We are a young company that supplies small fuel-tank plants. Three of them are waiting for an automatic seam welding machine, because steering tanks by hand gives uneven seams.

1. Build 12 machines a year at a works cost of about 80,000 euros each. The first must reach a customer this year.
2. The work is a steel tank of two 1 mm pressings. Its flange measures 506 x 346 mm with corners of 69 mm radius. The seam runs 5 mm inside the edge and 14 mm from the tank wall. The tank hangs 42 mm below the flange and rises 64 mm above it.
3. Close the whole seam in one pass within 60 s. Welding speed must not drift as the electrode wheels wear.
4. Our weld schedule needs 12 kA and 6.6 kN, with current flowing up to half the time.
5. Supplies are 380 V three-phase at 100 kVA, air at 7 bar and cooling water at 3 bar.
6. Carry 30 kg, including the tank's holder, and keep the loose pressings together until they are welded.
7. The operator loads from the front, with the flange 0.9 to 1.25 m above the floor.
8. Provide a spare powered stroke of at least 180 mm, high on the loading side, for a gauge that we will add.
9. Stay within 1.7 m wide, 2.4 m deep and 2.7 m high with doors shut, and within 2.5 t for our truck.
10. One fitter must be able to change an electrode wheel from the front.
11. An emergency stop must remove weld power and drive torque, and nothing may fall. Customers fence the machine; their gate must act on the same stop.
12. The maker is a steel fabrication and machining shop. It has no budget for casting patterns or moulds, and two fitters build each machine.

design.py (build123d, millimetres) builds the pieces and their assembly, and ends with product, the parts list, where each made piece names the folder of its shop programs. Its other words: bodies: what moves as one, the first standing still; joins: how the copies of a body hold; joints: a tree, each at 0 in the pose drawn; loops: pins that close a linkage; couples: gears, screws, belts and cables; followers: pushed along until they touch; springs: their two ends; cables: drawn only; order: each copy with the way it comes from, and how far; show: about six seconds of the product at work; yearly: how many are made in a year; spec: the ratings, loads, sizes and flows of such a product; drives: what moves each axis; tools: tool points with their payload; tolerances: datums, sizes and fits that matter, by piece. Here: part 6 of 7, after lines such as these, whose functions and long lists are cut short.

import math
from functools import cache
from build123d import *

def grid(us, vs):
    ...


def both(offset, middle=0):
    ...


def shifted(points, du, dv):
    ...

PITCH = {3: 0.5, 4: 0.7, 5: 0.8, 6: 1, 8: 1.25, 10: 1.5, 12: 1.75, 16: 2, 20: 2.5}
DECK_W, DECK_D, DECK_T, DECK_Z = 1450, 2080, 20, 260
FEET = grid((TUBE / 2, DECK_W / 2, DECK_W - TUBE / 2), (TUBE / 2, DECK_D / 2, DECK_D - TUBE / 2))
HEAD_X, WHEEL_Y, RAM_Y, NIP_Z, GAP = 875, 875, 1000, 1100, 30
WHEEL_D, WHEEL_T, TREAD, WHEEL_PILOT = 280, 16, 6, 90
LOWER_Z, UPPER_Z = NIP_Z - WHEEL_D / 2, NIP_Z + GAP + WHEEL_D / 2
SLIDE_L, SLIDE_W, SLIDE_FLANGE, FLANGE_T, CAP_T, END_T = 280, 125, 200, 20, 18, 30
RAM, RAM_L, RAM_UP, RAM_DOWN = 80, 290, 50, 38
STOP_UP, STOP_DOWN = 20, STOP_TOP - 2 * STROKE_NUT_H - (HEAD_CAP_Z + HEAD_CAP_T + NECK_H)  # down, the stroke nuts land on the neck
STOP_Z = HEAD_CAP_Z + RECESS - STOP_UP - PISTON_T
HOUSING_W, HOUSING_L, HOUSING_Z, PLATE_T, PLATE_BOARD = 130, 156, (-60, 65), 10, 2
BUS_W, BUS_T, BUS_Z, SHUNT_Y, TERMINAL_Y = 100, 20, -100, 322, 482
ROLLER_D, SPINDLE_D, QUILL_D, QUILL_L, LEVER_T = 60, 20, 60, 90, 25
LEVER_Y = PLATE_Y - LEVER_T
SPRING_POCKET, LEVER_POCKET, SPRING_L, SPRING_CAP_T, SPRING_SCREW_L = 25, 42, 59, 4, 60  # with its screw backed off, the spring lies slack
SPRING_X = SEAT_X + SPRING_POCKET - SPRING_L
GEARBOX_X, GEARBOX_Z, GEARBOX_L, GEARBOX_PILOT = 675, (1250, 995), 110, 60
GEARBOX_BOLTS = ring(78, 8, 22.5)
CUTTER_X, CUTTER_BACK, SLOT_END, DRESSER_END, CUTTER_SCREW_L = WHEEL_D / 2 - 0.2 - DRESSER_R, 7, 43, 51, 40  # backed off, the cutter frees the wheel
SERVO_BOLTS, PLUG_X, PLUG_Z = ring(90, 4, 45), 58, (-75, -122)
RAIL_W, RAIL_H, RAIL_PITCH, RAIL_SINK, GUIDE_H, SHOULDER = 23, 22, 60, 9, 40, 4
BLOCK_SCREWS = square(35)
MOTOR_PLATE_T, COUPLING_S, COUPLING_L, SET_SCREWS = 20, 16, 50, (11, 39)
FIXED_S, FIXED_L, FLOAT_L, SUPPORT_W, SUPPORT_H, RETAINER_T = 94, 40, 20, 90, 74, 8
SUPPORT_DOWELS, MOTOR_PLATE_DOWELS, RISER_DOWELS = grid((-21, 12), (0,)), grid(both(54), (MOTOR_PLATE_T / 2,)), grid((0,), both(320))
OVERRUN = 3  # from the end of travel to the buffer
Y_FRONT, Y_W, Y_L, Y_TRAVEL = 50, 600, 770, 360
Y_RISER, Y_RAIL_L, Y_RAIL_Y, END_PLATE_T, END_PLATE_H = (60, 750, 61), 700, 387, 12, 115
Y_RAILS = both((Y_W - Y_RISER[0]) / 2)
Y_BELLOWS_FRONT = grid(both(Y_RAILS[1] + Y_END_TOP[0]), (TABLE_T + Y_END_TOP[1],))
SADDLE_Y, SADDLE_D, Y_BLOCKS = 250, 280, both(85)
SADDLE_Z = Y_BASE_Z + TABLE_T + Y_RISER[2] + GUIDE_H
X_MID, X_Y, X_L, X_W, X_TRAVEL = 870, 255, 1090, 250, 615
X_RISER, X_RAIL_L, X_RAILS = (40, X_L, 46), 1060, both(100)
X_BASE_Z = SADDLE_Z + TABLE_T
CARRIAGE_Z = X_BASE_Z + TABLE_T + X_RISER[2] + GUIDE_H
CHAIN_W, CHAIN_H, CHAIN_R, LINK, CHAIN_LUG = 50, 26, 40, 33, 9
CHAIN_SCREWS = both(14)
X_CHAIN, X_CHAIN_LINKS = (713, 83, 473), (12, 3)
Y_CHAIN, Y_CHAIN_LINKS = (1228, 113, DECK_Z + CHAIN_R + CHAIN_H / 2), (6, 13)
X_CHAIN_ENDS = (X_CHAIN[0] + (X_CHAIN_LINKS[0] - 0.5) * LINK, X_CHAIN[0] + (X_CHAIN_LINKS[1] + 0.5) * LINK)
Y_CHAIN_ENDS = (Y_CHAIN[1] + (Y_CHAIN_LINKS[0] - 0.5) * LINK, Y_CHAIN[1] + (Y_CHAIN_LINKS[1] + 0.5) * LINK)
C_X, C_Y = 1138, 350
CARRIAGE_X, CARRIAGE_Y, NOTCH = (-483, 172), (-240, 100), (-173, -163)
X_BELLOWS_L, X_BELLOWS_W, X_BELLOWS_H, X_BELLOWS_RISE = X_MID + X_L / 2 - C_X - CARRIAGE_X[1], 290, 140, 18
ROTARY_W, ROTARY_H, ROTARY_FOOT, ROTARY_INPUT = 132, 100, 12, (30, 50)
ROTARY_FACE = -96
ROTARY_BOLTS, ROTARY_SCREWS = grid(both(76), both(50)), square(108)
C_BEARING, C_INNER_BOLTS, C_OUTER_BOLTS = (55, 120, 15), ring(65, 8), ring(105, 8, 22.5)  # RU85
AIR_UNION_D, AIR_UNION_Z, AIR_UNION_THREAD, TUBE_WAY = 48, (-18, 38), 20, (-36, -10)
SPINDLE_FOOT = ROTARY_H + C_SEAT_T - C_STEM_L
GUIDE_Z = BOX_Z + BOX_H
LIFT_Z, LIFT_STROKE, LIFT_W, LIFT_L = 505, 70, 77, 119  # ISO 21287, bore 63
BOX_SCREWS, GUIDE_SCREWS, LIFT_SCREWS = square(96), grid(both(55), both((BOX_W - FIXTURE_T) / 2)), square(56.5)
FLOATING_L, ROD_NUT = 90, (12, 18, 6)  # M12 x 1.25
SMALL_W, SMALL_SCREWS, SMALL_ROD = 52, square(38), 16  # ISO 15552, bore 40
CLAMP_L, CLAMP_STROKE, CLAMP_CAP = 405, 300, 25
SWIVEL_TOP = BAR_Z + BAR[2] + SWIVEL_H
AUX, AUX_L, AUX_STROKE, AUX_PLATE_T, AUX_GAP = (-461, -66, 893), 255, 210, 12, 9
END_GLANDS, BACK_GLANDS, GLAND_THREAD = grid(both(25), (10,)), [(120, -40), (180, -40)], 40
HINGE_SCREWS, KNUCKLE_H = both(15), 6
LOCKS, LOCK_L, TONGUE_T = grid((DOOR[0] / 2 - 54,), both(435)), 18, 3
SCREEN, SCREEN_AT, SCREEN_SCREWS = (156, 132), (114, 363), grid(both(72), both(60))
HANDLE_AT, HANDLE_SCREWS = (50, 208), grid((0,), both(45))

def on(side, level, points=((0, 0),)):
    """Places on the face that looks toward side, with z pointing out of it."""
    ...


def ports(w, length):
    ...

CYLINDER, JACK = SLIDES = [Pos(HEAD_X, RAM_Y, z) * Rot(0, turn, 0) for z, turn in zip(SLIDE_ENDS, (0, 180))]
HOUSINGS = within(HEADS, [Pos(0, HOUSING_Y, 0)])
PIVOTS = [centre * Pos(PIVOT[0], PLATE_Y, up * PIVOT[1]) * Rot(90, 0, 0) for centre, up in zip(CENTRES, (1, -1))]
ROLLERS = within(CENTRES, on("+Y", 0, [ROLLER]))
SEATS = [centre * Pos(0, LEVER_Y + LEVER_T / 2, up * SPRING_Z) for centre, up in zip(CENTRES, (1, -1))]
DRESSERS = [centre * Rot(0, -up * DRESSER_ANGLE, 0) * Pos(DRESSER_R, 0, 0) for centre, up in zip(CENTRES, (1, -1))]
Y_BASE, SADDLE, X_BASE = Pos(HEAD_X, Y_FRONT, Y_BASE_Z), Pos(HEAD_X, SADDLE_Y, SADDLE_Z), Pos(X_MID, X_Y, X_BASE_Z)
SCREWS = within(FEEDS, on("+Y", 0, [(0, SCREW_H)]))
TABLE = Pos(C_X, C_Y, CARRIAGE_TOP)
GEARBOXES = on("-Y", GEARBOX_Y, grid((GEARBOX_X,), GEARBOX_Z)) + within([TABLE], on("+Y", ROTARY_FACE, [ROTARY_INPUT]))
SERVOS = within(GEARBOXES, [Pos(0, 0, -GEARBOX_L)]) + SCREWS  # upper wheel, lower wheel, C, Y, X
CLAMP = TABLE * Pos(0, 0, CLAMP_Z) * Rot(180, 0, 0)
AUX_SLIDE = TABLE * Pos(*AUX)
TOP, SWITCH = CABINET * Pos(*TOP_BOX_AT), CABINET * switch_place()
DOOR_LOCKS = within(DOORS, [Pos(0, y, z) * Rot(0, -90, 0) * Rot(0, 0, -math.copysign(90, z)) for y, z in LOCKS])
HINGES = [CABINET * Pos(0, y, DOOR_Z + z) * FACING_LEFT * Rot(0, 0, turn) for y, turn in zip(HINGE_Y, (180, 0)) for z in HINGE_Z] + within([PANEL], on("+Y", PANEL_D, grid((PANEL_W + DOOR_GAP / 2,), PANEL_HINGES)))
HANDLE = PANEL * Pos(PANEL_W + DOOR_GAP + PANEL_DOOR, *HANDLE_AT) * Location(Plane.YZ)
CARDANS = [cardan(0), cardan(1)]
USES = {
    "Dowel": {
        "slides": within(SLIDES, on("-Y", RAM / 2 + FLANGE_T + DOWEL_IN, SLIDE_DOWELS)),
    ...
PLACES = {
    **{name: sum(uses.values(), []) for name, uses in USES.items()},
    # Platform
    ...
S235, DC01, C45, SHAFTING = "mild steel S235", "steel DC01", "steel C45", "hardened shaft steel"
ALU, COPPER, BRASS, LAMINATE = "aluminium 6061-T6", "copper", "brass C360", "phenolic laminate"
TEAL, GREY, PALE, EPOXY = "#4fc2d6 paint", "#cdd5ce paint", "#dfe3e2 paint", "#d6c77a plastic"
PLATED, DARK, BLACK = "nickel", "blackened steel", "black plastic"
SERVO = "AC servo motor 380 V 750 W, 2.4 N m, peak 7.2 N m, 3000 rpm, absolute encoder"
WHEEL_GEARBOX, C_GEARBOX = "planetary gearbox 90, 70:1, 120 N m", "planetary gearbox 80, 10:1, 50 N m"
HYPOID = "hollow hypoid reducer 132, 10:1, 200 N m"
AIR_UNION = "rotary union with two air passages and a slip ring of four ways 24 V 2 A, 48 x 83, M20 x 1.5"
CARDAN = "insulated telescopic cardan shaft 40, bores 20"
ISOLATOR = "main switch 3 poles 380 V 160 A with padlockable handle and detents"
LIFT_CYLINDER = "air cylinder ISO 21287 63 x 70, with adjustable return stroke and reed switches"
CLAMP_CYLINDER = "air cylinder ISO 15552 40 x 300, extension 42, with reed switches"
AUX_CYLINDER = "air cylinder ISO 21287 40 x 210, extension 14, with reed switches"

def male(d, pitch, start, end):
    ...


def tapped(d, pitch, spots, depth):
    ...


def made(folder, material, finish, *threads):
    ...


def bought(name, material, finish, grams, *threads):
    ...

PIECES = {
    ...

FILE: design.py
    "Seat screw": {"bought": "ISO4762 M6x35", "finish": DARK},
    "Lever spring": bought("die spring ISO 10243 20 x 76, 82 N/mm, free length 76", "steel", "steel", 80),
    "Spring cap": made("spring_cap", C45, DARK),
    "Spring screw": {"bought": "ISO4026 M12x60"},
    "Spring nut": {"bought": "ISO4035 M12"},
    "Roller quill": made("roller_quill", C45, DARK),
    "Roller bearing inner": {"bought": "BEARING 6204"},
    "Roller bearing outer": {"bought": "BEARING 6204"},
    "Roller spindle": made("roller_spindle", C45, DARK),
    "Knurl roller": made("knurl_roller", C45, DARK),
    "Cross pin": bought("spring pin ISO 8752 6 x 40", "steel", DARK, 5),
    "Cardan yoke": bought(CARDAN, "steel", DARK, 300),
    "Cardan cross": bought(CARDAN, "steel", "steel", 70),
    "Cardan sleeve": bought(CARDAN, "steel", DARK, 1100),
    "Cardan spline": bought(CARDAN, "steel", DARK, 800),
    "Drive plate": made("drive_plate", S235, DARK),
    "Drive plate screw": {"bought": "ISO4762 M10x30", "finish": DARK},
    "Wheel gearbox": bought(WHEEL_GEARBOX, "steel", "aluminium", 2600, *tapped(6, 1, on("+Z", 0, GEARBOX_BOLTS) + on("-Z", -GEARBOX_L, SERVO_BOLTS), 14)),
    "Wheel gearbox carrier": bought(WHEEL_GEARBOX, "steel", "steel", 950),
    "Wheel gearbox sun": bought(WHEEL_GEARBOX, "steel", "steel", 250),
    "Gearbox screw": {"bought": "ISO4762 M6x30", "finish": "zinc steel"},
    "Dresser block": made("dresser_block", S235, PLATED),
    "Dresser cover": made("dresser_cover", S235, PLATED),
    "Cutter": made("cutter", "tool steel O1", "steel"),
    "Dresser screw": {"bought": "ISO4762 M6x60", "finish": DARK},
    "Cutter screw": {"bought": "ISO4026 M6x40"},
    "Cutter nut": {"bought": "ISO4032 M6"},
    # Servo motors
    "Servo stator": bought(SERVO, "steel", "#1d2024 paint", 2100),
    "Servo rotor": bought(SERVO, "steel", "steel", 800),
    "Servo screw": {"bought": "ISO4762 M6x20", "finish": DARK},
    # Y and X stages
    "Y base": made("y_base", S235, PLATED),
    "Y base bolt": {"bought": "ISO4762 M10x35", "finish": DARK},
    "Y riser": made("y_riser", S235, PLATED),
    "Y rail": bought("profile rail HGR25 x 700", "steel", "steel", 2250),
    "Y rail screw": {"bought": "ISO4762 M6x25", "finish": DARK},
    "Y end plate": made("y_end_plate", S235, PLATED),
    "Left Y end plate": made("left_y_end_plate", S235, PLATED),
    "Y end screw": {"bought": "ISO4762 M8x16", "finish": DARK},
    "Saddle": made("saddle", S235, PLATED),
    "X base": made("x_base", S235, PLATED),
    "X base bolt": {"bought": "ISO4762 M10x25", "finish": DARK},
    "X dowel": {"bought": "ISO2338 12x30"},
    "X riser": made("x_riser", S235, PLATED),
    "X rail": bought("profile rail HGR25 x 1060", "steel", "steel", 3400),
    "X rail screw": {"bought": "ISO4762 M6x25", "finish": DARK},
    "X end post": made("x_end_post", S235, PLATED),
    "X end plate": made("x_end_plate", S235, DARK),
    "X post screw": {"bought": "ISO4762 M8x25", "finish": DARK},
    "X end screw": {"bought": "ISO4762 M8x16", "finish": DARK},
    "Riser screw": {"bought": "ISO4762 M8x25", "finish": DARK},
    "Guide block": bought("linear guide block HGH25CA", "steel", "#5f7d6c paint", 510, *tapped(6, 1, on("+Z", GUIDE_H, BLOCK_SCREWS), 9)),
    "Block screw": {"bought": "ISO4762 M6x20", "finish": DARK},
    "Motor plate": made("motor_plate", S235, DARK),
    "Motor plate screw": {"bought": "ISO4762 M8x25", "finish": DARK},
    "Fixed block": made("fixed_block", S235, DARK),
    "Float block": made("float_block", S235, DARK),
    "Support screw": {"bought": "ISO4762 M8x70", "finish": DARK},
    "Bearing retainer": made("bearing_retainer", S235, DARK),
    "Retainer screw": {"bought": "ISO4762 M5x16", "finish": DARK},
    "Thrust bearing inner": bought("angular contact ball bearing 7204, 20 x 47 x 14", "steel", "steel", 35),
    "Thrust bearing outer": bought("angular contact ball bearing 7204, 20 x 47 x 14", "steel", "steel", 75),
    "Float bearing inner": {"bought": "BEARING 6204"},
    "Float bearing outer": {"bought": "BEARING 6204"},
    "Y ball screw": bought("ball screw 25 x 10, 589 long, with flanged nut", "steel", "steel", 2100, male(20, 1, (0, 0, 70), (0, 0, FIXED_S + 2))),
    "Y ball nut": bought("ball screw 25 x 10, 589 long, with flanged nut", "steel", "steel", 550),
    "X ball screw": bought("ball screw 25 x 10, 884 long, with flanged nut", "steel", "steel", 3200, male(20, 1, (0, 0, 70), (0, 0, FIXED_S + 2))),
    "X ball nut": bought("ball screw 25 x 10, 884 long, with flanged nut", "steel", "steel", 550),
    "Y nut bracket": made("y_nut_bracket", S235, DARK),
    "X nut bracket": made("x_nut_bracket", S235, DARK),
    "Flange screw": {"bought": "ISO4762 M6x25", "finish": DARK},
    "Bracket screw": {"bought": "ISO4762 M8x25", "finish": DARK},
    "Bearing locknut": bought("self-locking bearing nut M20 x 1", "steel", DARK, 60, *tapped(20, 1, on("-Z", 0), 22)),
    "Coupling": bought("jaw coupling 40 x 50, bores 19 and 17", "aluminium", "aluminium", 140, *tapped(6, 1, on("-Y", -20, grid((0,), SET_SCREWS)), 11)),
    "Coupling screw": {"bought": "ISO4026 M6x10"},
    "Coupling guard": made("coupling_guard", DC01, "#1d2024 paint"),
    "Coupling guard screw": {"bought": "ISO7380 M4x8", "finish": "zinc steel"},
    "Buffer": bought("stop buffer 20 x 38 with M5 stud: steel, with a polyurethane pad 20 x 8 of 95 Shore A", "steel", DARK, 65, male(5, 0.8, (0, 0, 0), (0, 0, -8))),
    "Limit sensor": bought("inductive sensor 24 V, range 5", "PA6", "#d9a521 plastic", 40),
    "Sensor screw": {"bought": "ISO4762 M4x10", "finish": DARK},
    "Oil pump": bought("hand oil pump for the ball screws", "aluminium", "aluminium", 300),
    "Oil cock": bought("oil metering cock", "PA6", "#9c1f35 plastic", 60),
    "Oiler screw": {"bought": "ISO4762 M4x10", "finish": DARK},
    "Carriage": made("carriage", S235, PLATED),
    "Y bellows": bought("flat way bellows 596 wide, 38 to 420 long, with steel end frames", "PVC", "#2a2c30 plastic", 700, *tapped(5, 0.8, on("-Y", 0, Y_BELLOWS_FRONT), 9)),
    "X bellows": bought("hood way bellows 290 x 135, 90 to 735 long, with steel end frames", "PVC", "#1d2024 plastic", 900, *tapped(5, 0.8, on("+X", X_BELLOWS_L, grid(X_RAILS, (X_BELLOWS_H - 18,))), 9)),
    "Bellows screw": {"bought": "ISO4762 M5x12", "finish": DARK},
    "Y tab screw": {"bought": "ISO7380 M5x10", "finish": "zinc steel"},
    "X tab screw": {"bought": "ISO4762 M5x10", "finish": DARK},
    "X chain": bought("drag chain 20 x 40 R40, 19 links", "PA6", BLACK, 380, *tapped(5, 0.8, on("+Z", CHAIN_R + CHAIN_H / 2 + CHAIN_LUG, grid((X_CHAIN_ENDS[0] - X_CHAIN[0],), CHAIN_SCREWS)), 12)),
    "X chain run": bought("drag chain 20 x 40 R40, 19 links", "PA6", BLACK, 80),
    "Y chain": bought("drag chain 20 x 40 R40, 23 links", "PA6", BLACK, 240, *tapped(5, 0.8, on("+Z", CHAIN_R + CHAIN_H / 2 + CHAIN_LUG, grid((Y_CHAIN_ENDS[0] - Y_CHAIN[1],), CHAIN_SCREWS)), 12)),
    "Y chain run": bought("drag chain 20 x 40 R40, 23 links", "PA6", BLACK, 310),
    "Chain foot": made("chain_foot", S235, DARK),
    "Chain arm": made("chain_arm", S235, DARK),
    "Chain hanger": made("chain_hanger", ALU, "aluminium"),
    "Chain plate screw": {"bought": "ISO4762 M5x12", "finish": DARK},
    "Chain end screw": {"bought": "ISO7380 M5x10", "finish": "zinc steel"},
    "Chain arm screw": {"bought": "ISO4762 M5x20", "finish": DARK},
    "Hanger screw": {"bought": "ISO4762 M5x60", "finish": DARK},
    # Rotary unit
    "Hypoid case": bought(HYPOID, "aluminium", "#5d666b paint", 3800, *tapped(6, 1, on("-Y", ROTARY_FACE, shifted(SERVO_BOLTS, *ROTARY_INPUT)) + on("+Z", ROTARY_H, ROTARY_SCREWS), 14), *tapped(5, 0.8, on("+Z", ROTARY_H, C_OUTER_BOLTS), 13)),
    "Hypoid wheel": bought(HYPOID, "steel", "steel", 1300),
    "Hypoid pinion": bought(HYPOID, "steel", "steel", 220),
    "Hypoid bolt": {"bought": "ISO4762 M8x25", "finish": DARK},
    "C gearbox": bought(C_GEARBOX, "steel", "aluminium", 1700, *tapped(6, 1, on("-Z", -GEARBOX_L, SERVO_BOLTS), 14)),
    "C gearbox carrier": bought(C_GEARBOX, "steel", "steel", 800),
    "C gearbox sun": bought(C_GEARBOX, "steel", "steel", 250),
    "C gearbox screw": {"bought": "ISO4762 M6x20", "finish": DARK},
    "Bearing seat": made("bearing_seat", S235, "#5d666b paint"),
    "Table bearing inner": bought("crossed roller bearing RU85", "steel", "steel", 400, *tapped(5, 0.8, on("+Z", C_BEARING[2], C_INNER_BOLTS), C_BEARING[2])),
    "Table bearing outer": bought("crossed roller bearing RU85", "steel", "steel", 600),
    "Outer ring screw": {"bought": "ISO4762 M5x25", "finish": DARK},
    "Seal cover": made("seal_cover", S235, "#5d666b paint"),
    "Seal cover screw": {"bought": "ISO4762 M6x35", "finish": DARK},
    "Table seal": bought("lip seal 80 x 100 x 7 NBR", "rubber NBR", "black rubber", 35),
    "Rotary spindle": made("rotary_spindle", C45, DARK),
    "Spindle key": bought("parallel key DIN 6885 A 10 x 8 x 45", "steel", "steel", 27),
    "Air union body": bought(AIR_UNION, "aluminium", "aluminium", 240),
    "Air union rotor": bought(AIR_UNION, "stainless steel", "steel", 150, male(AIR_UNION_THREAD, 1.5, (0, 0, SPINDLE_FOOT), (0, 0, SPINDLE_FOOT + 10))),
    "Turntable": made("turntable", S235, PLATED),
    "Turntable screw": {"bought": "ISO4762 M5x35", "finish": DARK},
    # Lift and nest
    "Box floor": made("box_floor", S235, PLATED),
    "Box front": made("box_front", S235, PLATED),
    "Box side": made("box_side", S235, PLATED),
    "Box screw": {"bought": "ISO4762 M8x30", "finish": DARK},
    "Guide plate": made("guide_plate", S235, PLATED),
    "Guide plate screw": {"bought": "ISO4762 M8x25", "finish": DARK},
    "Lift cylinder": bought(LIFT_CYLINDER, "aluminium", "aluminium", 950, *tapped(8, 1.25, on("+Z", 0, LIFT_SCREWS), 17), *tapped(9.7, 0.907, ports(LIFT_W, LIFT_L), 5.5)),
    "Lift piston": bought(LIFT_CYLINDER, "steel", "chrome", 330, male(12, 1.25, (0, 0, 0), (0, 0, 22))),
    "Rod nut": {"bought": "ISO4035 M12x1.25"},
    "Floating joint": bought("floating joint M12 x 1.25", "steel", DARK, 420, *tapped(12, 1.25, on("-Z", 0), 20), *tapped(10, 1.5, on("+Z", FLOATING_L), 20)),
    "Joint screw": {"bought": "ISO4762 M10x20", "finish": DARK},
    "Ball bush": bought("linear ball bush 20 x 32 x 118, centre flange 54 x 38", "steel", "steel", 420),
    "Bush screw": {"bought": "ISO4762 M5x20", "finish": DARK},
    "Guide post": made("guide_post", SHAFTING, "steel"),
    "Stop collar": made("stop_collar", C45, DARK),
    "Post screw": {"bought": "ISO4762 M8x20", "finish": DARK},
    "Lift plate": made("lift_plate", S235, PLATED),
    "Nest insulator": made("nest_insulator", LAMINATE, "#7fb8a0 plastic"),
    "Nest": made("nest", ALU, "aluminium"),
    "Nest bolt": {"bought": "ISO4762 M10x50", "finish": DARK},
    "Lower shell": bought("the user's work: lower tank pressing", "steel", "steel", 1700) | {"prop": True},
    "Upper shell": bought("the user's work: upper tank pressing", "steel", "zinc steel", 1900) | {"prop": True},
    "Pressure plate": made("pressure_plate", ALU, "aluminium"),
    "Pressure facing": made("pressure_facing", "rubber NBR", "black rubber"),
    # Top clamp and auxiliary slide
    "Post foot": made("post_foot", S235, TEAL),
    "Post bolt": {"bought": "ISO4762 M10x30", "finish": DARK},
    "Clamp post": made("clamp_post", S235, TEAL),
    "Clamp arm": made("clamp_arm", S235, TEAL),
    "Arm cap": made("arm_cap", S235, TEAL),
    "Brace": made("brace", S235, TEAL),
    "Knee": made("knee", S235, TEAL),
    "Clamp seat": made("clamp_seat", S235, TEAL),
    "Clamp plate": made("clamp_plate", S235, TEAL),
    "Clamp plate screw": {"bought": "ISO4762 M6x16", "finish": DARK},
    "Clamp cylinder": bought(CLAMP_CYLINDER, "aluminium", "aluminium", 900),
    "Clamp cylinder head": bought(CLAMP_CYLINDER, "aluminium", "#1d2024 paint", 170, *tapped(6, 1, on("+Z", 0, SMALL_SCREWS), 17), *tapped(13.2, 1.337, on("-X", -SMALL_W / 2, [(0, -CLAMP_CAP / 2)]), 10)),
    "Clamp cylinder end": bought(CLAMP_CYLINDER, "aluminium", "#1d2024 paint", 170, *tapped(13.2, 1.337, on("-X", -SMALL_W / 2, [(0, -CLAMP_CAP / 2)]), 10)),
    "Clamp piston": bought(CLAMP_CYLINDER, "steel", "chrome", 730, male(12, 1.25, (0, 0, 0), (0, 0, 24))),
    "Clamp cylinder screw": {"bought": "ISO4762 M6x20", "finish": DARK},
    "Swivel hub": made("swivel_hub", C45, DARK),
    "Swivel bearing inner": {"bought": "BEARING 6201"},
    "Swivel bearing outer": {"bought": "BEARING 6201"},
    "Swivel nut": {"bought": "ISO4035 M12x1.25"},
    "Clamp bar": made("clamp_bar", S235, PLATED),
    "Bar screw": {"bought": "ISO4762 M4x12", "finish": DARK},
    "Centring pin": made("centring_pin", C45, DARK),
    "Clamp pad": made("clamp_pad", LAMINATE, EPOXY),
    "Pad screw": {"bought": "ISO4762 M5x20", "finish": DARK},
    "Aux shelf": made("aux_shelf", S235, TEAL),
    "Aux lug": made("aux_lug", S235, TEAL),
    "Aux cylinder": bought(AUX_CYLINDER, "aluminium", "aluminium", 950, *tapped(6, 1, on("+Z", 0, SMALL_SCREWS) + on("-Z", -AUX_L, SMALL_SCREWS), 17), *tapped(9.7, 0.907, ports(SMALL_W, AUX_L), 5.5)),
    "Aux piston": bought(AUX_CYLINDER, "steel", "chrome", 440, *tapped(8, 1.25, on("+Z", 0), 16)),
    "Aux front": made("aux_front", ALU, "aluminium"),
    "Aux screw": {"bought": "ISO4762 M6x20", "finish": DARK},
    "Aux bush": made("aux_bush", "phosphor bronze", "bronze"),
    "Aux guide rod": made("aux_guide_rod", SHAFTING, "steel"),
    "Pusher": made("pusher", ALU, "aluminium"),
    "Pusher screw": {"bought": "ISO4762 M8x16", "finish": DARK},
    "Guide rod screw": {"bought": "ISO4762 M6x20", "finish": DARK},
    "Tube elbow": bought("push-in elbow with throttle, G1/8 to tube 6", "brass", "nickel", 14, male(9.7, 0.907, (0, 0, 0), (0, 0, -5))),
    "Clamp elbow": bought("push-in elbow with throttle, G1/4 to tube 6", "brass", "nickel", 24, male(13.2, 1.337, (0, 0, 0), (0, 0, -7))),
    "Hose grommet": bought("rubber grommet for a hole of 30 in 4", "rubber NBR", "black rubber", 3),
    "Table valve": bought("bank of two 5/3 closed-centre solenoid valves G1/8 with silencer, 24 V 3 W", "aluminium", "white plastic", 430),
    "Lift valve": bought("5/3 solenoid valve with pilot checks G1/8, 24 V 3 W", "aluminium", "white plastic", 240),
    "Valve screw": {"bought": "ISO4762 M4x10", "finish": DARK},
    # Cabinet
    "Cabinet floor": made("cabinet_floor", S235, GREY),
    "Cabinet back": made("cabinet_back", DC01, GREY),
    "Cabinet top": made("cabinet_top", DC01, GREY),
    "Near end": made("near_end", DC01, GREY),
    "Far end": made("far_end", DC01, GREY),
    "Door frame": made("door_frame", DC01, GREY),
    "Door stop": made("door_stop", DC01, GREY),
    "Chassis": made("chassis", DC01, GREY),
    "Top box end": made("top_box_end", DC01, GREY),
    "Top box hood": made("top_box_hood", DC01, GREY),
    "Top box back": made("top_box_back", DC01, GREY),
    "Cabinet bolt": {"bought": "ISO4762 M8x20", "finish": DARK},
    "Earth lock washer": bought("serrated lock washer DIN 6798 A 8.4", "steel", "zinc steel", 1),
    "Earth lug": bought("earth ring lug 16 mm2, M8", "copper", "zinc steel", 10),
    "Earth screw": {"bought": "ISO4762 M8x20", "finish": "zinc steel"},
    "Door stud": {"bought": "STUD M6x14"},
    "Door lock washer": bought("serrated lock washer DIN 6798 A 6.4", "steel", "zinc steel", 0.4),
    "Door earth lug": bought("earth ring lug 16 mm2, M6", "copper", "zinc steel", 10),
    "Door earth nut": {"bought": "ISO4032 M6"},
    "Top grommet": bought("rubber grommet for a hole of 40 in 2", "rubber NBR", "black rubber", 3),
    "Filter fan": bought("filter fan 204 x 204, 24 V 12 W, 110 m3/h", "ABS", "light grey plastic", 800),
    "Outlet filter": bought("outlet filter 204 x 204", "ABS", "light grey plastic", 250),
    "Filter nut": {"bought": "CLINCH M4"},
    "Filter screw": {"bought": "ISO7380 M4x12", "finish": "zinc steel"},
    "Upper hatch": made("upper_hatch", DC01, GREY),
    "Lower hatch": made("lower_hatch", DC01, GREY),
    "Top hatch": made("top_hatch", DC01, GREY),
    "Gland plate": made("gland_plate", DC01, GREY),
    "Hatch nut": {"bought": "CLINCH M4"},
    "Hatch screw": {"bought": "ISO7380 M4x8", "finish": "zinc steel"},
    "Gland": bought("conduit gland M40 x 1.5", "PA6", BLACK, 40, male(GLAND_THREAD, 1.5, (0, 0, 0), (0, 0, -12))),
    "Gland nut": bought("gland locknut M40 x 1.5", "PA6", BLACK, 6, *tapped(GLAND_THREAD, 1.5, on("-Z", 0), 6)),
    "Cabinet door": made("cabinet_door", DC01, GREY),
    "Frame leaf": bought("surface hinge 42 x 50", "zinc", "#1d2024 paint", 35),
    "Door leaf": bought("surface hinge 42 x 50", "zinc", "#1d2024 paint", 30),
    "Hinge nut": {"bought": "CLINCH M4"},
    "Hinge screw": {"bought": "ISO7380 M4x10", "finish": "zinc steel"},
    "Door lock": bought("quarter-turn key lock M22 x 1.5 with detents", "zinc", "chrome", 40, male(22, 1.5, (0, 0, 0), (0, 0, -16))),
    "Lock barrel": bought("quarter-turn key lock M22 x 1.5 with detents", "zinc", "chrome", 25, *tapped(6, 1, on("-Z", -LOCK_L - TONGUE_T), 11)),
    "Lock nut": bought("lock ring nut M22 x 1.5", "steel", "zinc steel", 12, *tapped(22, 1.5, on("-Z", 0), 6)),
    "Lock tongue": bought("cranked lock tongue 46, square 8", "steel", "zinc steel", 28),
    "Tongue screw": {"bought": "ISO7380 M6x8", "finish": "zinc steel"},
    "Weld inverter": bought("MFDC weld inverter 380 V 400 A, with its own fan", "steel", "dark grey paint", 22000),
    "Inverter nut": {"bought": "CLINCH M6"},
    "Inverter screw": {"bought": "ISO4762 M6x10", "finish": DARK},
    "Main breaker": bought("circuit breaker 3 poles 380 V 125 A, with earth terminal", "PC", "light grey plastic", 1800),
    "Drive breaker": bought("circuit breaker 3 poles 380 V 16 A", "PC", "light grey plastic", 350),
    "Control breaker": bought("circuit breaker 2 poles 380 V 4 A", "PC", "light grey plastic", 240),
    "Contactor": bought("contactor 3 poles 380 V 185 A, coil 24 V", "PC", "light grey plastic", 3500),
    "Servo drive": bought("servo amplifier 380 V 750 W, 9 A peak, safe torque off", "PC", BLACK, 1500),
    "Motion PLC": bought("motion PLC 24 V 20 W", "PC", "dark grey plastic", 600),
    "Power supply": bought("power supply 380 V to 24 V 10 A, fused", "aluminium", "aluminium", 1000),
    "Safety relay": bought("two-channel safety relay 24 V", "PC", "yellow plastic", 300),
    "Terminal strip": bought("terminal strip on rail, with earth terminals", "PA6", "grey plastic", 900),
    "Chassis nut": {"bought": "CLINCH M4"},
    "Chassis screw": {"bought": "ISO4762 M4x8", "finish": DARK},
    "Valve board": made("valve_board", "FR4", "green plastic"),
    "Standoff": {"bought": "STANDOFF M3x10"},
    "PCB screw": {"bought": "ISO4762 M3x6", "finish": DARK},
    "Weld timer": bought("weld timer with keypad 24 V 10 W", "PC", "dark grey plastic", 1200),
    "Timer nut": {"bought": "CLINCH M4"},
    "Timer screw": {"bought": "ISO7380 M4x12", "finish": "zinc steel"},
    "Main switch": bought(ISOLATOR, "PC", "yellow plastic", 900),
    "Switch handle": bought(ISOLATOR, "PA6", "#b01e3a plastic", 70),
    # Operator box
    "Panel shell": made("panel_shell", DC01, PALE),
    "Panel end": made("panel_end", DC01, PALE),
    "Keeper": made("keeper", DC01, PALE),
    "Panel door": made("panel_door", DC01, PALE),
    "Panel door end": made("panel_door_end", DC01, PALE),
    "Panel nut": {"bought": "CLINCH M5"},
    "Panel bolt": {"bought": "ISO4762 M5x20", "finish": DARK},
    "Touch screen": bought("touch screen 6 inch 24 V 7 W, with brass inserts", "PC", "#5a5f66 plastic", 500, *tapped(4, 0.7, on("-Z", 0, SCREEN_SCREWS), 6)),
    "Screen screw": {"bought": "ISO7380 M4x6", "finish": "zinc steel"},
    "Stop button": bought("emergency stop button 22, two break contacts 24 V", "PC", "#b01e3a plastic", 60, male(22, 1.5, (0, 0, 0), (0, 0, -14))),
    "Selector": bought("selector switch 22, 24 V", "PC", BLACK, 45, male(22, 1.5, (0, 0, 0), (0, 0, -14))),
    "Button nut": bought("button ring nut M22 x 1.5", "PA6", BLACK, 3, *tapped(22, 1.5, on("-Z", 0), 6)),
    "Handle case": bought("handle latch 26 x 118 with detents", "zinc", BLACK, 110, *tapped(4, 0.7, on("-Z", 0, HANDLE_SCREWS), 8)),
    "Handle": bought("handle latch 26 x 118 with detents", "zinc", BLACK, 60, *tapped(6, 1, on("-Z", -LOCK_L - TONGUE_T), 11)),
    "Handle screw": {"bought": "ISO7380 M4x8", "finish": "zinc steel"},
}

X, Y, Z = (1, 0, 0), (0, 1, 0), (0, 0, 1)
RIGHT, LEFT, BACK, FRONT, UP, DOWN = X, (-1, 0, 0), Y, (0, -1, 0), Z, (0, 0, -1)


def copies(names, share=0, of=1):
    """The copies of the named pieces, or of a piece in one of its uses; share picks one of several equal runs of them."""
    found = []
    for name, _, use in (name.partition(" in ") for name in names.split(", ")):
        uses = USES[name] if use else {"": PLACES.get(name, [0])}
        labels = [label for label, places in uses.items() for _ in places]
        count = labels.count(use) // of
        first = labels.index(use) + share * count + 1
        found += [name] if name[0] == "@" or name[-1].isdigit() else [f"{name}-{first + k}" for k in range(count)]
    return found


def put(names, way=None, share=0, of=1, travel=400):
    """A step for each named piece; pieces joined by + go in together, and a list of moves is a path."""
    how = {} if way is None else {"path": way} if isinstance(way, list) else {"from": way, "travel": travel}
    return [{"put": copies(name.replace(" + ", ", "), share, of), **how} for name in names.split(", ")]


def drive_in(names, share=0, of=1, travel=80):
    """Screws, nuts and fittings, each along its own axis."""
    ways = {}
    for copy in copies(names, share, of):
        name, _, number = copy.rpartition("-")
        way = PLACES[name][int(number) - 1].z_axis.direction
        ways.setdefault((name, *(round(v, 4) for v in way)), []).append(copy)
    return [{"put": row, "from": key[1:], "travel": travel} for key, row in ways.items()]


def wrap(names):
    """Bands that are laid round their groove."""
    return [{"put": [copy], "in_place": "wound"} for copy in copies(names)]


def group(name, *steps):
    return [{"group": name, "steps": sum(steps, [])}]


def joined(kind, first, others):
    return [[first, other, kind] for other in copies(others)]


def paired(kind, firsts, seconds):
    a, b = copies(firsts), copies(seconds)
    return [[copy, b[k * len(b) // len(a)], kind] for k, copy in enumerate(a)]


def joint(kind, name, parent, at, axis, travel=None, **more):
    at = at.position if isinstance(at, Location) else at
    return {"name": name, "type": kind, "on": parent, "moves": name, "at": at, "axis": axis, **({"range": travel} if travel else {}), **more}


def geared(follows, drive, ratio, *between):
    return {"follows": follows, "drive": drive, "ratio": ratio, "between": between, "unit": True}


def stretched(copy, first, start, second, end):
    return {"copy": copy, "from": [first, start], "to": [second, end]}


SIDES = (("upper", "ram"), ("lower", "lower slide"))
HEAD_PIECES = (
    "Ram foot, Ram screw, Head housing, Contact shoe, Wedge, Wedge spring, Lid gasket, Head lid, Lid screw, Oil plug, Side plug in housings, Bearing liner, Head bearing outer, "
    "End seal, Head plate, Seal plate, Shaft seal, End screw, Union body, Conductor, Head insulator, Head bolt, Shunt end, Conductor bolt, Lever pivot, Pivot washer, "
    "Pivot nut, Spring seat, Seat screw, Lever spring, Dresser block, Dresser cover, Cutter, Dresser screw, Plate insulator, Plate bush, Head washer, "
    "Cutter screw in clamps, Cutter nut in clamps, Cutter screw in feeds, Cutter nut in feeds, Housing washer in plates, Housing screw in plates, "
    "Housing washer in conductors, Housing screw in conductors, Hose tail in conductors"
)
WHEEL_PIECES = (
    "Wheel, Wheel screw in wheels, Wheel hub, Hub pin, Wheel screw in hubs, Hub cap, Guard screw in hubs, Side plug in hubs, "
    "Inner wheel seal, Outer wheel seal, Wheel shaft, Nose seal, Head bearing inner, Union rotor"
)
FEED_PIECES = (
    "Riser screw, Motor plate, Motor plate screw, Fixed block, Float block, Support screw, Bearing retainer, Retainer screw, "
    "Thrust bearing outer, Float bearing outer, Dowel in stages, Coupling guard, Coupling guard screw, Limit sensor, Sensor screw, Bellows screw, Chain end screw"
)
HATCH_NUTS = {sheet: ", ".join(copies("Hatch nut")[a:b]) for sheet, a, b in (("Cabinet back-1", 0, 12), ("Top box back-1", 12, 18), ("Near end-1", 18, 22), ("Cabinet top-1", 22, 26))}
HATCH_NUTS |= {"Far end-1": "Filter nut", "Top box hood-1": "Timer nut"}
RUNNER_PIECES = "Guide block, Block screw, Flange screw, Bracket screw, Dowel in brackets, Chain plate screw"
SCREW_PIECES = "Thrust bearing inner, Float bearing inner, Bearing locknut, Coupling, Coupling screw"

# Screws that a fitter sets and locks (feet, gibs, stroke nuts, spring and cutter screws), and pieces that only settle
# by tenths (shoes, wedges, the rod in its fork, the floating joint and bearings), count as fixed in their bodies
BODIES = {
    "frame": [],
    "y": copies(RUNNER_PIECES, 0, 2) + copies(FEED_PIECES, 1, 2) + copies("Servo stator, Servo screw", 4, 5) + copies(
        "Saddle, Y ball nut, Y nut bracket, Y tab screw, Y chain, Chain hanger, Hanger screw, Chain foot, X base, X base bolt, X dowel, X riser, X rail, "
        "X rail screw, X end post, X post screw, X end plate, X end screw, X bellows, X chain run, Buffer-3, Buffer-4"),
    "y screw": copies(SCREW_PIECES, 0, 2) + copies("Y ball screw, Servo rotor-4"),
    "x": copies(RUNNER_PIECES, 1, 2) + copies("Servo stator, Servo screw", 2, 5) + copies(
        "Carriage, X ball nut, X nut bracket, X tab screw, X chain, Chain arm, Chain arm screw, Hypoid case, Hypoid bolt, C gearbox, C gearbox screw, "
        "Bearing seat, Table bearing outer, Outer ring screw, Seal cover, Seal cover screw, Table seal, Post foot, Post bolt, Clamp post, Clamp arm, Arm cap, "
        "Brace, Knee, Clamp seat, Clamp plate, Clamp plate screw, Clamp cylinder, Clamp cylinder head, Clamp cylinder end, Clamp cylinder screw, Aux shelf, "
        "Aux lug, Aux cylinder, Aux front, Aux screw, Aux bush, Table valve, Lift valve, Valve screw, Clamp elbow, Hose grommet, Tube elbow-3, Tube elbow-4, "
        "Air union body, Buffer-5") + copies("Dowel in fixture", 0, 4),
    "x screw": copies(SCREW_PIECES, 1, 2) + copies("X ball screw, Servo rotor-5"),
    "c": copies("Hypoid wheel, Table bearing inner, Rotary spindle, Spindle key, Turntable, Turntable screw, Box floor, Box front, Box side, Box screw, "
                "Guide plate, Guide plate screw, Lift cylinder, Ball bush, Bush screw, Tube elbow-1, Tube elbow-2, Air union rotor") + copies("Dowel in fixture")[2:],
    "c pinion": copies("Hypoid pinion, C gearbox carrier"),
    "c rotor": copies("C gearbox sun, Servo rotor-3"),
    "lift": copies("Bolt sleeve, Sleeve washer", 2, 3) + copies(
        "Lift piston, Rod nut, Floating joint, Joint screw, Guide post, Stop collar, Post screw, Lift plate, Nest insulator, Nest, Nest bolt, "
        "Lower shell, Upper shell, Pressure plate, Pressure facing"),
    "clamp": copies("Clamp piston, Swivel bearing inner, Swivel nut"),
    "pad": copies("Swivel hub, Swivel bearing outer, Clamp bar, Bar screw, Centring pin, Clamp pad, Pad screw"),
    "aux": copies("Aux piston, Aux guide rod, Pusher, Pusher screw, Guide rod screw"),
    "ram": copies(HEAD_PIECES, 0, 2) + copies("Bolt sleeve, Sleeve washer", 0, 3) + copies("Bus washer", 0, 6) + copies("Upper ram, Rod fork, Fork screw, Piston rod, Piston-1, Piston seal-1, Guide ring-1"),
    "stroke stop": copies("Piston-2, Piston seal-2, Guide ring-2, Stop plunger, Stop rod, Stroke nut, Swivel adapter, Brass elbow"),
    "lower slide": copies(HEAD_PIECES, 1, 2) + copies("Bolt sleeve, Sleeve washer", 1, 3) + copies("Bus washer", 1, 6) + copies("Lower ram"),
    "jack": copies("Jack screw, Jack locknut"),  # the locknut is slackened before the screw is turned
    "main switch": copies("Switch handle"),
}
JOINTS = [
    joint("slide", "y", "frame", SADDLE, Y, (0, Y_TRAVEL)),  # the weld is at 357; with the nest turned, the controller's limit comes sooner
    joint("slide", "x", "y", (C_X, X_Y, CARRIAGE_Z), X, (-X_TRAVEL - OVERRUN, 0)),
    joint("hinge", "c", "x", TABLE * Pos(0, 0, ROTARY_H + 12), Z, (-10, 370)),
    joint("slide", "lift", "c", TABLE * Pos(0, 0, GUIDE_Z), Z, (-LIFT_STROKE, 0)),  # its cylinder's screw stop is set to the nip, 32 down for this tank
    joint("slide", "clamp", "x", CLAMP, Z, (-CLAMP_STROKE, 0)),
    joint("hinge", "pad", "clamp", TABLE * Pos(0, 0, SWIVEL_TOP - 4), Z, after={"clamp": -100}),
    joint("slide", "aux", "x", AUX_SLIDE * Pos(AUX_L, 0, 0), X, (0, AUX_STROKE)),
    joint("slide", "stroke stop", "frame", CYLINDER * Pos(0, 0, STOP_Z), Z, (-STOP_DOWN, STOP_UP), after={"ram": -GAP}),  # air drives it down; vented, it is lifted by the ram
    joint("slide", "ram", "frame", CYLINDER * Pos(0, 0, -SLIDE_L / 2), Z, (-RAM_DOWN, RAM_UP), after={"stroke stop": STOP_UP, "jack": 4 * 360}),
    joint("hinge", "jack", "frame", JACK * Pos(0, 0, END_T / 2), Z, (-10 * 360, 4 * 360), holds_by=["Jack locknut-1", "Jack shelf-1"]),
    joint("slide", "lower slide", "frame", JACK * Pos(0, 0, -SLIDE_L / 2), Z, (-10, 25)),
    joint("hinge", "y screw", "frame", SCREWS[0] * Pos(0, 0, FIXED_S), Y),
    joint("hinge", "x screw", "y", SCREWS[1] * Pos(0, 0, FIXED_S), X),
    joint("hinge", "c pinion", "x", GEARBOXES[2], Y),
    joint("hinge", "c rotor", "x", SERVOS[2], Y),
    joint("hinge", "main switch", "frame", SWITCH, SWITCH.z_axis.direction, (0, 90), holds_by=copies("Switch handle, Main switch")),
]
COUPLES = [
    geared("y screw", "y", -36, "Y ball screw-1", "Y ball nut-1"),
    geared("x screw", "x", -36, "X ball screw-1", "X ball nut-1"),
    geared("c pinion", "c", 10, "Hypoid pinion-1", "Hypoid wheel-1"),
    geared("c rotor", "c pinion", 10, "C gearbox sun-1", "C gearbox carrier-1"),
    {"follows": "lower slide", "drive": "jack", "ratio": -PITCH[20] / 360, "between": ["Lower ram-1", "Jack screw-1"]},
]
DRIVES = [  # servos: 2.4 N m, peak 7.2, through lead or ratio and its losses; cylinders: 5.5 bar, peak 7; the ram welds on 6 bar and returns on 2
    {"joint": "y", "by": copies("Servo stator-4, Servo rotor-4"), "rated": 1350, "peak": 4000, "speed": 200},
    {"joint": "x", "by": copies("Servo stator-5, Servo rotor-5"), "rated": 1350, "peak": 4000, "speed": 250},
    {"joint": "c", "by": copies("Servo stator-3, Servo rotor-3"), "rated": 180, "peak": 400, "speed": 60},
    {"joint": "lift", "by": copies("Lift cylinder, Lift piston"), "rated": 1700, "peak": 2150, "speed": 80},
    {"joint": "clamp", "by": copies("Clamp cylinder, Clamp piston"), "rated": 690, "peak": 870, "speed": 150},
    {"joint": "aux", "by": copies("Aux cylinder, Aux piston"), "rated": 690, "peak": 870, "speed": 200},
    {"joint": "ram", "by": copies("Lower barrel, Piston-1"), "rated": 7300, "peak": 8500, "speed": 100},
    {"joint": "stroke stop", "by": copies("Upper barrel, Piston-2"), "rated": 6100, "peak": 7800, "speed": 100},
]
LOOPS, SPRINGS, FOLLOWERS = [], [], []

for k, (side, slide) in enumerate(SIDES):
    rear, front, way, pin = CARDANS[k]
    pins, yokes, crosses = (copies(name, k, 2) for name in ("Cross pin", "Cardan yoke", "Cardan cross"))
    BODIES |= {
        f"{side} lever": copies("Lever, Spring cap, Spring screw, Spring nut, Roller quill, Roller bearing outer", k, 2),
        f"{side} wheel": copies(WHEEL_PIECES, k, 2),
        f"{side} roller": copies("Knurl roller, Roller spindle, Roller bearing inner", k, 2) + pins[:2] + yokes[1:],
        f"{side} drive": copies("Wheel gearbox carrier", k, 2) + pins[2:] + yokes[:1],
        f"{side} rotor": copies("Wheel gearbox sun", k, 2) + copies("Servo rotor", k, 5),
        f"{side} rear cross": crosses[:1],
        f"{side} sleeve": copies("Cardan sleeve", k, 2),
        f"{side} spline": copies("Cardan spline", k, 2),
        f"{side} front cross": crosses[1:],
    }
    JOINTS += [
        joint("hinge", f"{side} drive", "frame", GEARBOXES[k], Y),
        joint("hinge", f"{side} rotor", "frame", SERVOS[k], Y),
        joint("hinge", f"{side} wheel", slide, HOUSINGS[k], Y),
        joint("hinge", f"{side} lever", slide, PIVOTS[k] * Pos(0, 0, LEVER_T / 2), (BACK, FRONT)[k], (0, 1.5)),
        joint("hinge", f"{side} roller", f"{side} lever", ROLLERS[k] * Pos(0, 0, LEVER_Y + QUILL_L / 2), Y),
        joint("hinge", f"{side} rear cross", f"{side} drive", rear, X),
        joint("hinge", f"{side} sleeve", f"{side} rear cross", rear, pin),
        joint("slide", f"{side} spline", f"{side} sleeve", (rear + front) / 2, way, (-5, 10)),
        joint("hinge", f"{side} front cross", f"{side} spline", front, pin),
    ]
    LOOPS += [{"between": [f"{side} front cross", f"{side} roller"], "at": front + Vector(x, 0, 0), "axis": X} for x in both(15)]
    SPRINGS.append(stretched(f"Lever spring-{k + 1}", slide, (SEATS[k] * Pos(SPRING_X + SPRING_L, 0, 0)).position, f"{side} lever", (SEATS[k] * Pos(SPRING_X, 0, 0)).position))
    FOLLOWERS.append({"joint": f"{side} lever", "between": copies("Knurl roller, Wheel", k, 2), "toward": -1})
    COUPLES += [
        geared(f"{side} rotor", f"{side} drive", 70, *copies("Wheel gearbox sun, Wheel gearbox carrier", k, 2)),
        {"follows": f"{side} wheel", "drive": f"{side} roller", "ratio": -ROLLER_D / WHEEL_D, "between": copies("Wheel, Knurl roller", k, 2), "friction": True},
    ]
    DRIVES.append({"joint": f"{side} drive", "by": copies("Servo stator, Servo rotor", k, 5), "rated": 120, "peak": 240, "speed": 96})  # in a jam the knurl slips first

for k, door in enumerate(("near door", "far door", "panel door")):
    locks = {f"{door} lock {n + 1}": 2 * k + n for n in range(1 + (k < 2))}
    BODIES[door] = copies("Door leaf", k, 3) + copies("Hinge nut, Hinge screw", 3 + k, 6) + (
        copies("Cabinet door, Door lock, Lock nut, Door stud, Door lock washer, Door earth lug, Door earth nut", k, 2) if k < 2
        else copies("Panel door, Panel door end, Handle case, Handle screw"))
    JOINTS.append(joint("hinge", door, "frame", HINGES[2 * k] * Pos(0, 0, KNUCKLE_H), (UP, DOWN, UP)[k], (0, 178), holds_by="hand", after=dict.fromkeys(locks, 90)))
    for lock, n in locks.items():
        unit = copies("Lock barrel, Door lock", n, 4) if k < 2 else copies("Handle, Handle case")
        BODIES[lock] = unit[:1] + copies("Lock tongue, Tongue screw", n, 5)
        JOINTS.append(joint("hinge", lock, door, [*DOOR_LOCKS, HANDLE][n], X, (0, 90), holds_by=unit))

# These are no springs: the shunts bend, the bellows fold and the drag chains roll between their ends
SPRINGS += [
    stretched("Shunt-1", "frame", (HEAD_X, WHEEL_Y + SHUNT_Y, UPPER_Z + BUS_Z), "ram", (HEAD_X, WHEEL_Y + SHUNT_Y, UPPER_Z + HOUSING_Z[1])),
    stretched("Shunt-2", "frame", (HEAD_X, WHEEL_Y + SHUNT_Y, LOWER_Z - BUS_Z), "lower slide", (HEAD_X, WHEEL_Y + SHUNT_Y, LOWER_Z - HOUSING_Z[1])),
    stretched("Y bellows-1", "frame", (HEAD_X + Y_RAILS[1], Y_FRONT + END_PLATE_T, SADDLE_Z + 2), "y", (HEAD_X + Y_RAILS[1], SADDLE_Y - SADDLE_D / 2, SADDLE_Z + 2)),
    stretched("X bellows-1", "y", (X_MID + X_L / 2, X_Y + 138, CARRIAGE_Z + 10), "x", (C_X + CARRIAGE_X[1], X_Y + 138, CARRIAGE_Z + 10)),
    stretched("Y chain run-1", "frame", (Y_CHAIN[0] + 22, Y_CHAIN_ENDS[1], DECK_Z + 2), "y", (Y_CHAIN[0] + 22, Y_CHAIN[1], DECK_Z + 2)),
    stretched("X chain run-1", "y", (X_CHAIN_ENDS[1], X_CHAIN[1] + 22, X_BASE_Z + 12), "x", (X_CHAIN[0], X_CHAIN[1] + 22, X_BASE_Z + 12)),
]

# Welds are MAG, but TIG on the sheet boxes and spots on the work. Glue is retaining compound on round seats, contact cement on rubber, epoxy on liners and laminate.
# All screws and nuts of slides, cylinder, heads, drives and table get threadlocker; piston, plug and fitting threads get sealant.
JOINS = [
    *joined("weld", "Deck-1", "End tube, Side tube, Cross tube, Table pad"),
    *joined("weld", "Side tube-1", "End tube, Cross tube, Foot pad-1, Foot pad-2, Foot pad-3"),
    *joined("weld", "Side tube-2", "End tube, Cross tube, Foot pad-7, Foot pad-8, Foot pad-9"),
    *paired("weld", "Foot pad-4, Foot pad-5, Foot pad-6", "End tube-1, Cross tube-2, End tube-2"),
    *joined("weld", "Column front-1", "Column sole, Column side, Column lid, Column toe, Arm plate, Arm top, Arm web, Flared web"),
    *joined("weld", "Column side-1", "Column sole, Column lid, Transformer shelf"),
    *joined("weld", "Column side-2", "Column sole, Column lid, Transformer shelf, Panel rail"),
    *(weld for plate in ("Arm plate-1", "Arm top-1", "Arm face-1") for weld in joined("weld", plate, "Arm web-1, Flared web-1")),
    *(weld for plate in ("Arm plate-2", "Arm plate-3", "Arm face-2") for weld in joined("weld", plate, "Arm web-2, Flared web-2")),
    *paired("weld", "Slide housing", "Cylinder base, Jack shelf"),
    *joined("weld", "Box front-1", "Box floor, Box side"),
    *joined("weld", "Box front-2", "Box floor, Box side"),
    *joined("weld", "Clamp post-1", "Post foot, Clamp arm, Brace, Knee, Aux shelf"),
    *joined("weld", "Clamp arm-1", "Arm cap, Knee, Clamp seat"),
    *paired("weld", "Brace, Aux lug", "Post foot, Aux shelf"),
    *joined("weld", "Cabinet back-1", "Cabinet floor, Cabinet top, Near end, Far end, Chassis"),
    *joined("weld", "Cabinet top-1", "Near end, Far end, Door frame, Top box end, Top box back"),
    *joined("weld", "Door frame-1", "Cabinet floor, Near end, Far end, Door stop"),
    *joined("weld", "Top box hood-1", "Top box end, Top box back"),
    *joined("weld", "Panel shell-1", "Panel end, Keeper"),
    *joined("weld", "Panel door-1", "Panel door end"),
    *joined("weld", "Upper shell-1", "Lower shell"),
    *paired("rests", "Lower shell, Pressure facing", "Nest, Upper shell"),
    *joined("glue", "Pressure facing-1", "Pressure plate"),
    *paired("glue", "Way liner", "Slide housing-1, Slide housing-1, Slide cap-1, Slide housing-2, Slide housing-2, Slide cap-2"),
    *paired("press", "Dowel in slides", "Arm face"),
    *paired("clamp", "Ram switch", "Tie rod-2"),
    *paired("press", "Rod bush, Cylinder neck", "Cylinder base, Middle plate, Cylinder cap"),
    *paired("press", "Hub pin", "Wheel shaft"),
    *paired("glue", "Plate insulator", "Head plate"),
    *paired("press", "Head bearing outer", "Bearing liner"),
    *paired("press", "Head bearing inner", "Wheel shaft"),
    *paired("press", "Shaft seal", "Head plate-1, Seal plate-1, Head plate-2, Seal plate-2"),
    *paired("glue", "Roller quill, Swivel bearing outer", "Lever, Swivel hub"),
    *paired("press", "Roller bearing outer", "Roller quill"),
    *paired("press", "Roller bearing inner", "Roller spindle"),
    *paired("press", "Cross pin", "Roller spindle-1, Roller spindle-1, Wheel gearbox carrier-1, Roller spindle-2, Roller spindle-2, Wheel gearbox carrier-2"),
    *paired("press", "Float bearing inner", "Y ball screw, X ball screw"),
    *paired("press", "X dowel", "Saddle"),
    *paired("press", "Dowel in stages", "Y base, X base"),
    *paired("press", "Dowel in brackets", "Saddle, Carriage"),
    *paired("press", "Dowel in fixture", "Hypoid case, Hypoid case, Turntable, Turntable, Box floor, Box floor, Box front"),
    *paired("press", "Table seal, Aux bush, Centring pin", "Seal cover, Aux front, Clamp bar"),
    *paired("press", "Standoff, Chassis nut, Inverter nut", "Chassis"),
    *([nut, sheet, "press"] for sheet, nuts in HATCH_NUTS.items() for nut in copies(nuts)),
    *paired("press", "Hinge nut", "Door frame, Door frame, Panel shell, Cabinet door, Panel door"),
    *paired("press", "Door stud", "Cabinet door"),
    *paired("press", "Panel nut", "Panel shell"),
]

# These are aligned and screwed down first; then their dowel holes are drilled and reamed through both pieces, and the pair is marked
REAMED_TOGETHER = [[f"{axis} base", piece] for axis in "YX" for piece in (f"{axis} riser", "Motor plate", "Fixed block", "Float block")] + [["Turntable", "Rotary spindle"], ["Arm face", "Slide housing"]]


def head_steps(k):
    """A wheel head, built on the bench and bolted to its ram; and its lever and current lead."""
    side, ram, to_ram, to_nip = (("upper", "Upper ram", UP, DOWN), ("lower", "Lower ram", DOWN, UP))[k]
    front, rear = (2 * k, 4), (2 * k + 1, 4)
    return group(
        f"{side} lever", put("Lever", None, k, 2), put("Roller quill", BACK, k, 2),
        put("Roller bearing outer + Roller bearing inner", FRONT, *front), put("Roller bearing outer + Roller bearing inner", BACK, *rear),
        put("Roller spindle", BACK, k, 2), put("Knurl roller", FRONT, k, 2), put("Cross pin", LEFT, 3 * k, 6),
    ) + group(
        f"{side} ram", put(ram), put("Ram foot", to_nip, k, 2), drive_in("Ram screw", k, 2), *([] if k else [put("Rod fork", UP), drive_in("Fork screw")]),
    ) + group(
        f"{side} shaft", put("Wheel shaft", None, k, 2), drive_in("Hub pin", k, 2),
    ) + group(
        f"{side} head", put("Head housing", None, k, 2),
        *(put(shoe, to_nip) for shoe in copies("Contact shoe", k, 2)), put(f"@{side} shaft", FRONT),
        *(put(wedge, to_nip) for wedge in copies("Wedge", k, 2)), put("Wedge spring, Lid gasket, Head lid", to_nip, k, 2), drive_in("Lid screw, Oil plug, Side plug in housings", k, 2),
        put("Head bearing outer + Head bearing inner, Bearing liner", FRONT, *front), put("Head bearing outer + Head bearing inner, Bearing liner, End seal", BACK, *rear),
        put("Seal plate", BACK, k, 2), drive_in("End screw", k, 2), put("Shaft seal", BACK, *rear), put("Union rotor + Union body", BACK, k, 2),
        put("Conductor", to_ram, k, 2), drive_in("Housing washer in conductors, Housing screw in conductors, Hose tail in conductors", k, 2), put("Head insulator", to_ram, k, 2),
        put(f"@{side} ram", to_ram), put("Bolt sleeve, Sleeve washer", to_ram, k, 3), drive_in("Head washer, Head bolt", k, 2),
    ) + group(
        f"{side} lead", put("Busbar", None, k, 2), put("Shunt + Shunt end", to_ram, k, 2), drive_in("Bus washer", 2 + k, 6), drive_in("Shunt bolt, Hose tail in busbars", k, 2),
    )


def wheel_steps(k):
    """What goes on the front of a head once it hangs in its slide."""
    side = SIDES[k][0]
    return sum([
        group(f"{side} plate", put("Head plate", None, k, 2), put("Plate insulator", BACK, k, 2)),
        put("End seal", FRONT, 2 * k, 4), put(f"@{side} plate", FRONT), drive_in("Plate bush, Housing washer in plates, Housing screw in plates", k, 2), put("Shaft seal", FRONT, 2 * k, 4),
        put("Spring seat", FRONT, k, 2), drive_in("Seat screw", k, 2), put("Lever spring, Spring cap", LEFT, k, 2), put(f"@{side} lever", LEFT),
        drive_in("Pivot washer, Lever pivot, Pivot nut", k, 2), group(f"{side} hub", put("Wheel hub", None, k, 2), drive_in("Side plug in hubs", k, 2)),
        put("Nose seal", FRONT, k, 2), put(f"@{side} hub", FRONT), drive_in("Wheel screw in hubs, Hub cap, Guard screw in hubs", k, 2),
        put("Inner wheel seal, Outer wheel seal, Wheel", FRONT, k, 2), drive_in("Wheel screw in wheels, Spring screw, Spring nut", k, 2),
        put("Dresser block", FRONT, k, 2), put("Cutter", [list(CUTTER_BACK * DRESSERS[k].x_axis.direction), [0, -200, 0]], k, 2), put("Dresser cover", FRONT, k, 2),
        drive_in("Dresser screw, Cutter screw in feeds, Cutter nut in feeds, Cutter screw in clamps, Cutter nut in clamps", k, 2),
    ], [])


def hinge_steps(k, way):
    return put("Frame leaf + Door leaf", way, k, 3) + drive_in("Hinge screw", k, 6) + drive_in("Hinge screw", 3 + k, 6)


def stage_steps(k):
    """A slide's base with rails, ball screw and motor."""
    axis, near, far = (("Y", FRONT, BACK), ("X", RIGHT, LEFT))[k]
    blocks = copies("Guide block", k, 2)
    first = (blocks[0], blocks[2]) if k == 0 else blocks[2:]
    dowels, in_risers = copies("Dowel in stages", k, 2), 2 * len(RISER_DOWELS)
    return group(
        f"{axis} fixed block", put("Fixed block", None, k, 2), drive_in("Buffer", k + 1, 3),
    ) + group(
        f"{axis} screw", put(f"{axis} ball screw + {axis} ball nut"), put(f"{axis} nut bracket", far, travel=900), drive_in("Flange screw", k, 2),
        put(f"@{axis} fixed block", near), *(put("Thrust bearing outer + Thrust bearing inner", near, 2 * k + n, 4) for n in (0, 1)),
        put("Bearing retainer", near, k, 2), drive_in("Bearing locknut, Retainer screw", k, 2), put("Coupling", near, k, 2), drive_in("Coupling screw", 2 * k + 1, 4),
        put("Float bearing outer + Float bearing inner, Float block", far, k, 2), drive_in("Buffer-4, Buffer-5" if k else "Buffer-1"),
    ) + group(
        f"{axis} stage", put(f"{axis} base"), put(f"{axis} riser", UP), put("Motor plate", UP, k, 2), drive_in("Riser screw, Motor plate screw", k, 2), drive_in(", ".join(dowels[:in_risers])),
        put(f"{axis} rail", UP), drive_in(f"{axis} rail screw"), *(put(runner, near if runner in first else far, travel=1000) for runner in blocks),
        put(f"@{axis} screw", [[10 * v for v in far], [0, 0, 300]]), drive_in("Support screw", k, 2), drive_in(", ".join(dowels[in_risers:])),
        put("Servo stator + Servo rotor", near, 3 + k, 5), drive_in("Servo screw", 3 + k, 5), drive_in("Coupling screw", 2 * k, 4),
        put("Limit sensor", UP, k, 2), drive_in("Sensor screw", k, 2),
    )


ORDER = sum([
    # Platform
    put("Deck"), put("End tube, Side tube, Cross tube, Foot pad", DOWN), put("Table pad", UP),
    *(group(f"foot {k + 1}", put("Foot + Foot sole", None, k, 9), put("Foot nut", UP, k, 9)) + put(f"@foot {k + 1}", DOWN) for k in range(len(FEET))),
    # Column
    group(
        "column", put("Column sole"), put("Column front, Column side, Transformer shelf, Column lid", UP, travel=1600), put("Panel rail", RIGHT),
        put("Column toe, Arm plate, Arm top, Arm web, Flared web, Arm face", FRONT),
    ),
    put("@column", UP), drive_in("Column washer, Column bolt"), put("Throat board", FRONT, travel=600), drive_in("Board washer, Board screw"),
    put("Transformer", BACK, travel=900), drive_in("Transformer bolt"), put("Column back", BACK), drive_in("Back screw"),
    put("Air receiver, Ram valve, Regulator", UP), put("Water manifold", RIGHT), drive_in("Receiver bolt, Column unit screw"),
    # Heads, slides and ram cylinder
    head_steps(0), head_steps(1),
    group("upper slide", put("Slide housing-1"), put("Cylinder base, Rod bush-1, Rod seal-1", UP), *(put("Way liner", FRONT, n, 6) for n in (0, 1))),
    group("lower slide", put("Slide housing-2"), put("Jack shelf", DOWN), *(put("Way liner", FRONT, n, 6) for n in (3, 4))),
    *(group(f"{side} cap", put("Slide cap", None, k, 2), put("Way liner", BACK, 3 * k + 2, 6)) for k, (side, _) in enumerate(SIDES)),
    put("@upper slide, @lower slide", FRONT), drive_in("Slide washer, Slide bolt, Dowel in slides, Grease nipple"),
    group("working piston", put("Piston rod"), put("Piston-1, Piston seal-1", UP), wrap("Guide ring-1")),
    group("stop piston", put("Stop plunger"), put("Piston-2, Piston seal-2, Stop rod", UP), wrap("Guide ring-2")),
    group("middle", put("Middle plate"), put("Rod bush-2, Rod seal-2", UP), put("Breather", FRONT)),
    group("cap", put("Cylinder cap"), put("Cylinder neck, Rod seal-3", UP), put("Port elbow", LEFT), put("Flow valve", DOWN)),
    put("@working piston, Barrel gasket-1, Lower barrel, Barrel gasket-2, Tie rod, Ram switch-1, Ram switch-2, @middle", UP, travel=700),
    put("@stop piston, Barrel gasket-3, Upper barrel, Barrel gasket-4, Ram switch-3, @cap", UP, travel=700),
    put("Tie washer, Tie nut, Stroke nut-1, Stroke nut-2, Swivel adapter", UP), drive_in("Brass elbow, Check throttle"),
    group("jacked head", put("@lower head"), put("Jack screw", DOWN)),
    put("@jacked head", [[0, 0, 80], [0, -600, 0]]), put("Jack locknut", DOWN, travel=60), put("@upper head", FRONT, travel=600),
    put("Gib, @upper cap, @lower cap", FRONT), drive_in("Cap screw, Gib screw"), put("Slide guard", FRONT), drive_in("Guard screw in slides"),
    put("@upper lead, @lower lead", RIGHT), drive_in("Bus washer", 2, 3), drive_in("Bus washer", 0, 3), drive_in("Terminal bolt, Conductor bolt"), wheel_steps(0), wheel_steps(1),
    # Wheel drives
    *(put("Cardan yoke + Cardan cross + Cardan sleeve + Cardan spline", [[0, 30, 0], [-500, 0, 0]], k, 2) for k in (0, 1)),
    group(
        "wheel drives", put("Drive plate"), *(put("Wheel gearbox + Wheel gearbox carrier + Wheel gearbox sun", BACK, k, 2) for k in (0, 1)), drive_in("Gearbox screw"),
        *(put("Servo stator + Servo rotor", BACK, k, 5) + drive_in("Servo screw", k, 5) for k in (0, 1)),
    ),
    put("@wheel drives", BACK, travel=800), drive_in("Drive plate screw"), put("Cross pin-2 + Cross pin-3 + Cross pin-5 + Cross pin-6", LEFT),
    # Y and X
    stage_steps(0), put("@Y stage", UP), drive_in("Y base bolt"), put("Oil pump, Oil cock", UP), drive_in("Oiler screw"),
    put("Duct", [[0, 0, 5], [900, 0, 0]]), drive_in("Guard screw in duct"),
    group("saddle", put("Saddle"), put("Dowel in brackets", DOWN, 0, 2), put("X dowel", UP)),
    put("Coupling guard-1", UP), drive_in("Coupling guard screw", 0, 2), put("@saddle", UP), drive_in("Block screw, Bracket screw", 0, 2), put("Y bellows", UP), put("Y end plate, Left Y end plate", FRONT),
    drive_in("Y end screw, Y tab screw"), drive_in("Bellows screw", 0, 2), put("Y chain + Y chain run", UP), drive_in("Chain end screw", 0, 2), put("Chain hanger", UP),
    stage_steps(1), put("@X stage", UP), drive_in("X base bolt, Hanger screw"), put("Coupling guard-2", UP), drive_in("Coupling guard screw", 1, 2, 20),
    group("carriage", put("Carriage"), put("Dowel in brackets", DOWN, 1, 2)), put("@carriage", UP), drive_in("Block screw, Bracket screw", 1, 2),
    put("X bellows", UP), put("X end plate", RIGHT), put("X end post", LEFT), drive_in("X post screw, X end screw, X tab screw"), drive_in("Bellows screw", 1, 2),
    put("Chain foot", UP), drive_in("Chain plate screw", 0, 2), put("X chain + X chain run", FRONT), drive_in("Chain end screw", 1, 2, 30),
    put("Chain arm", UP), drive_in("Chain plate screw", 1, 2), drive_in("Chain arm screw"),
    # Rotary unit, lift and nest
    group("spindle", put("Rotary spindle"), put("Spindle key", RIGHT), put("Turntable", UP), drive_in("Dowel in fixture", 1, 4)),
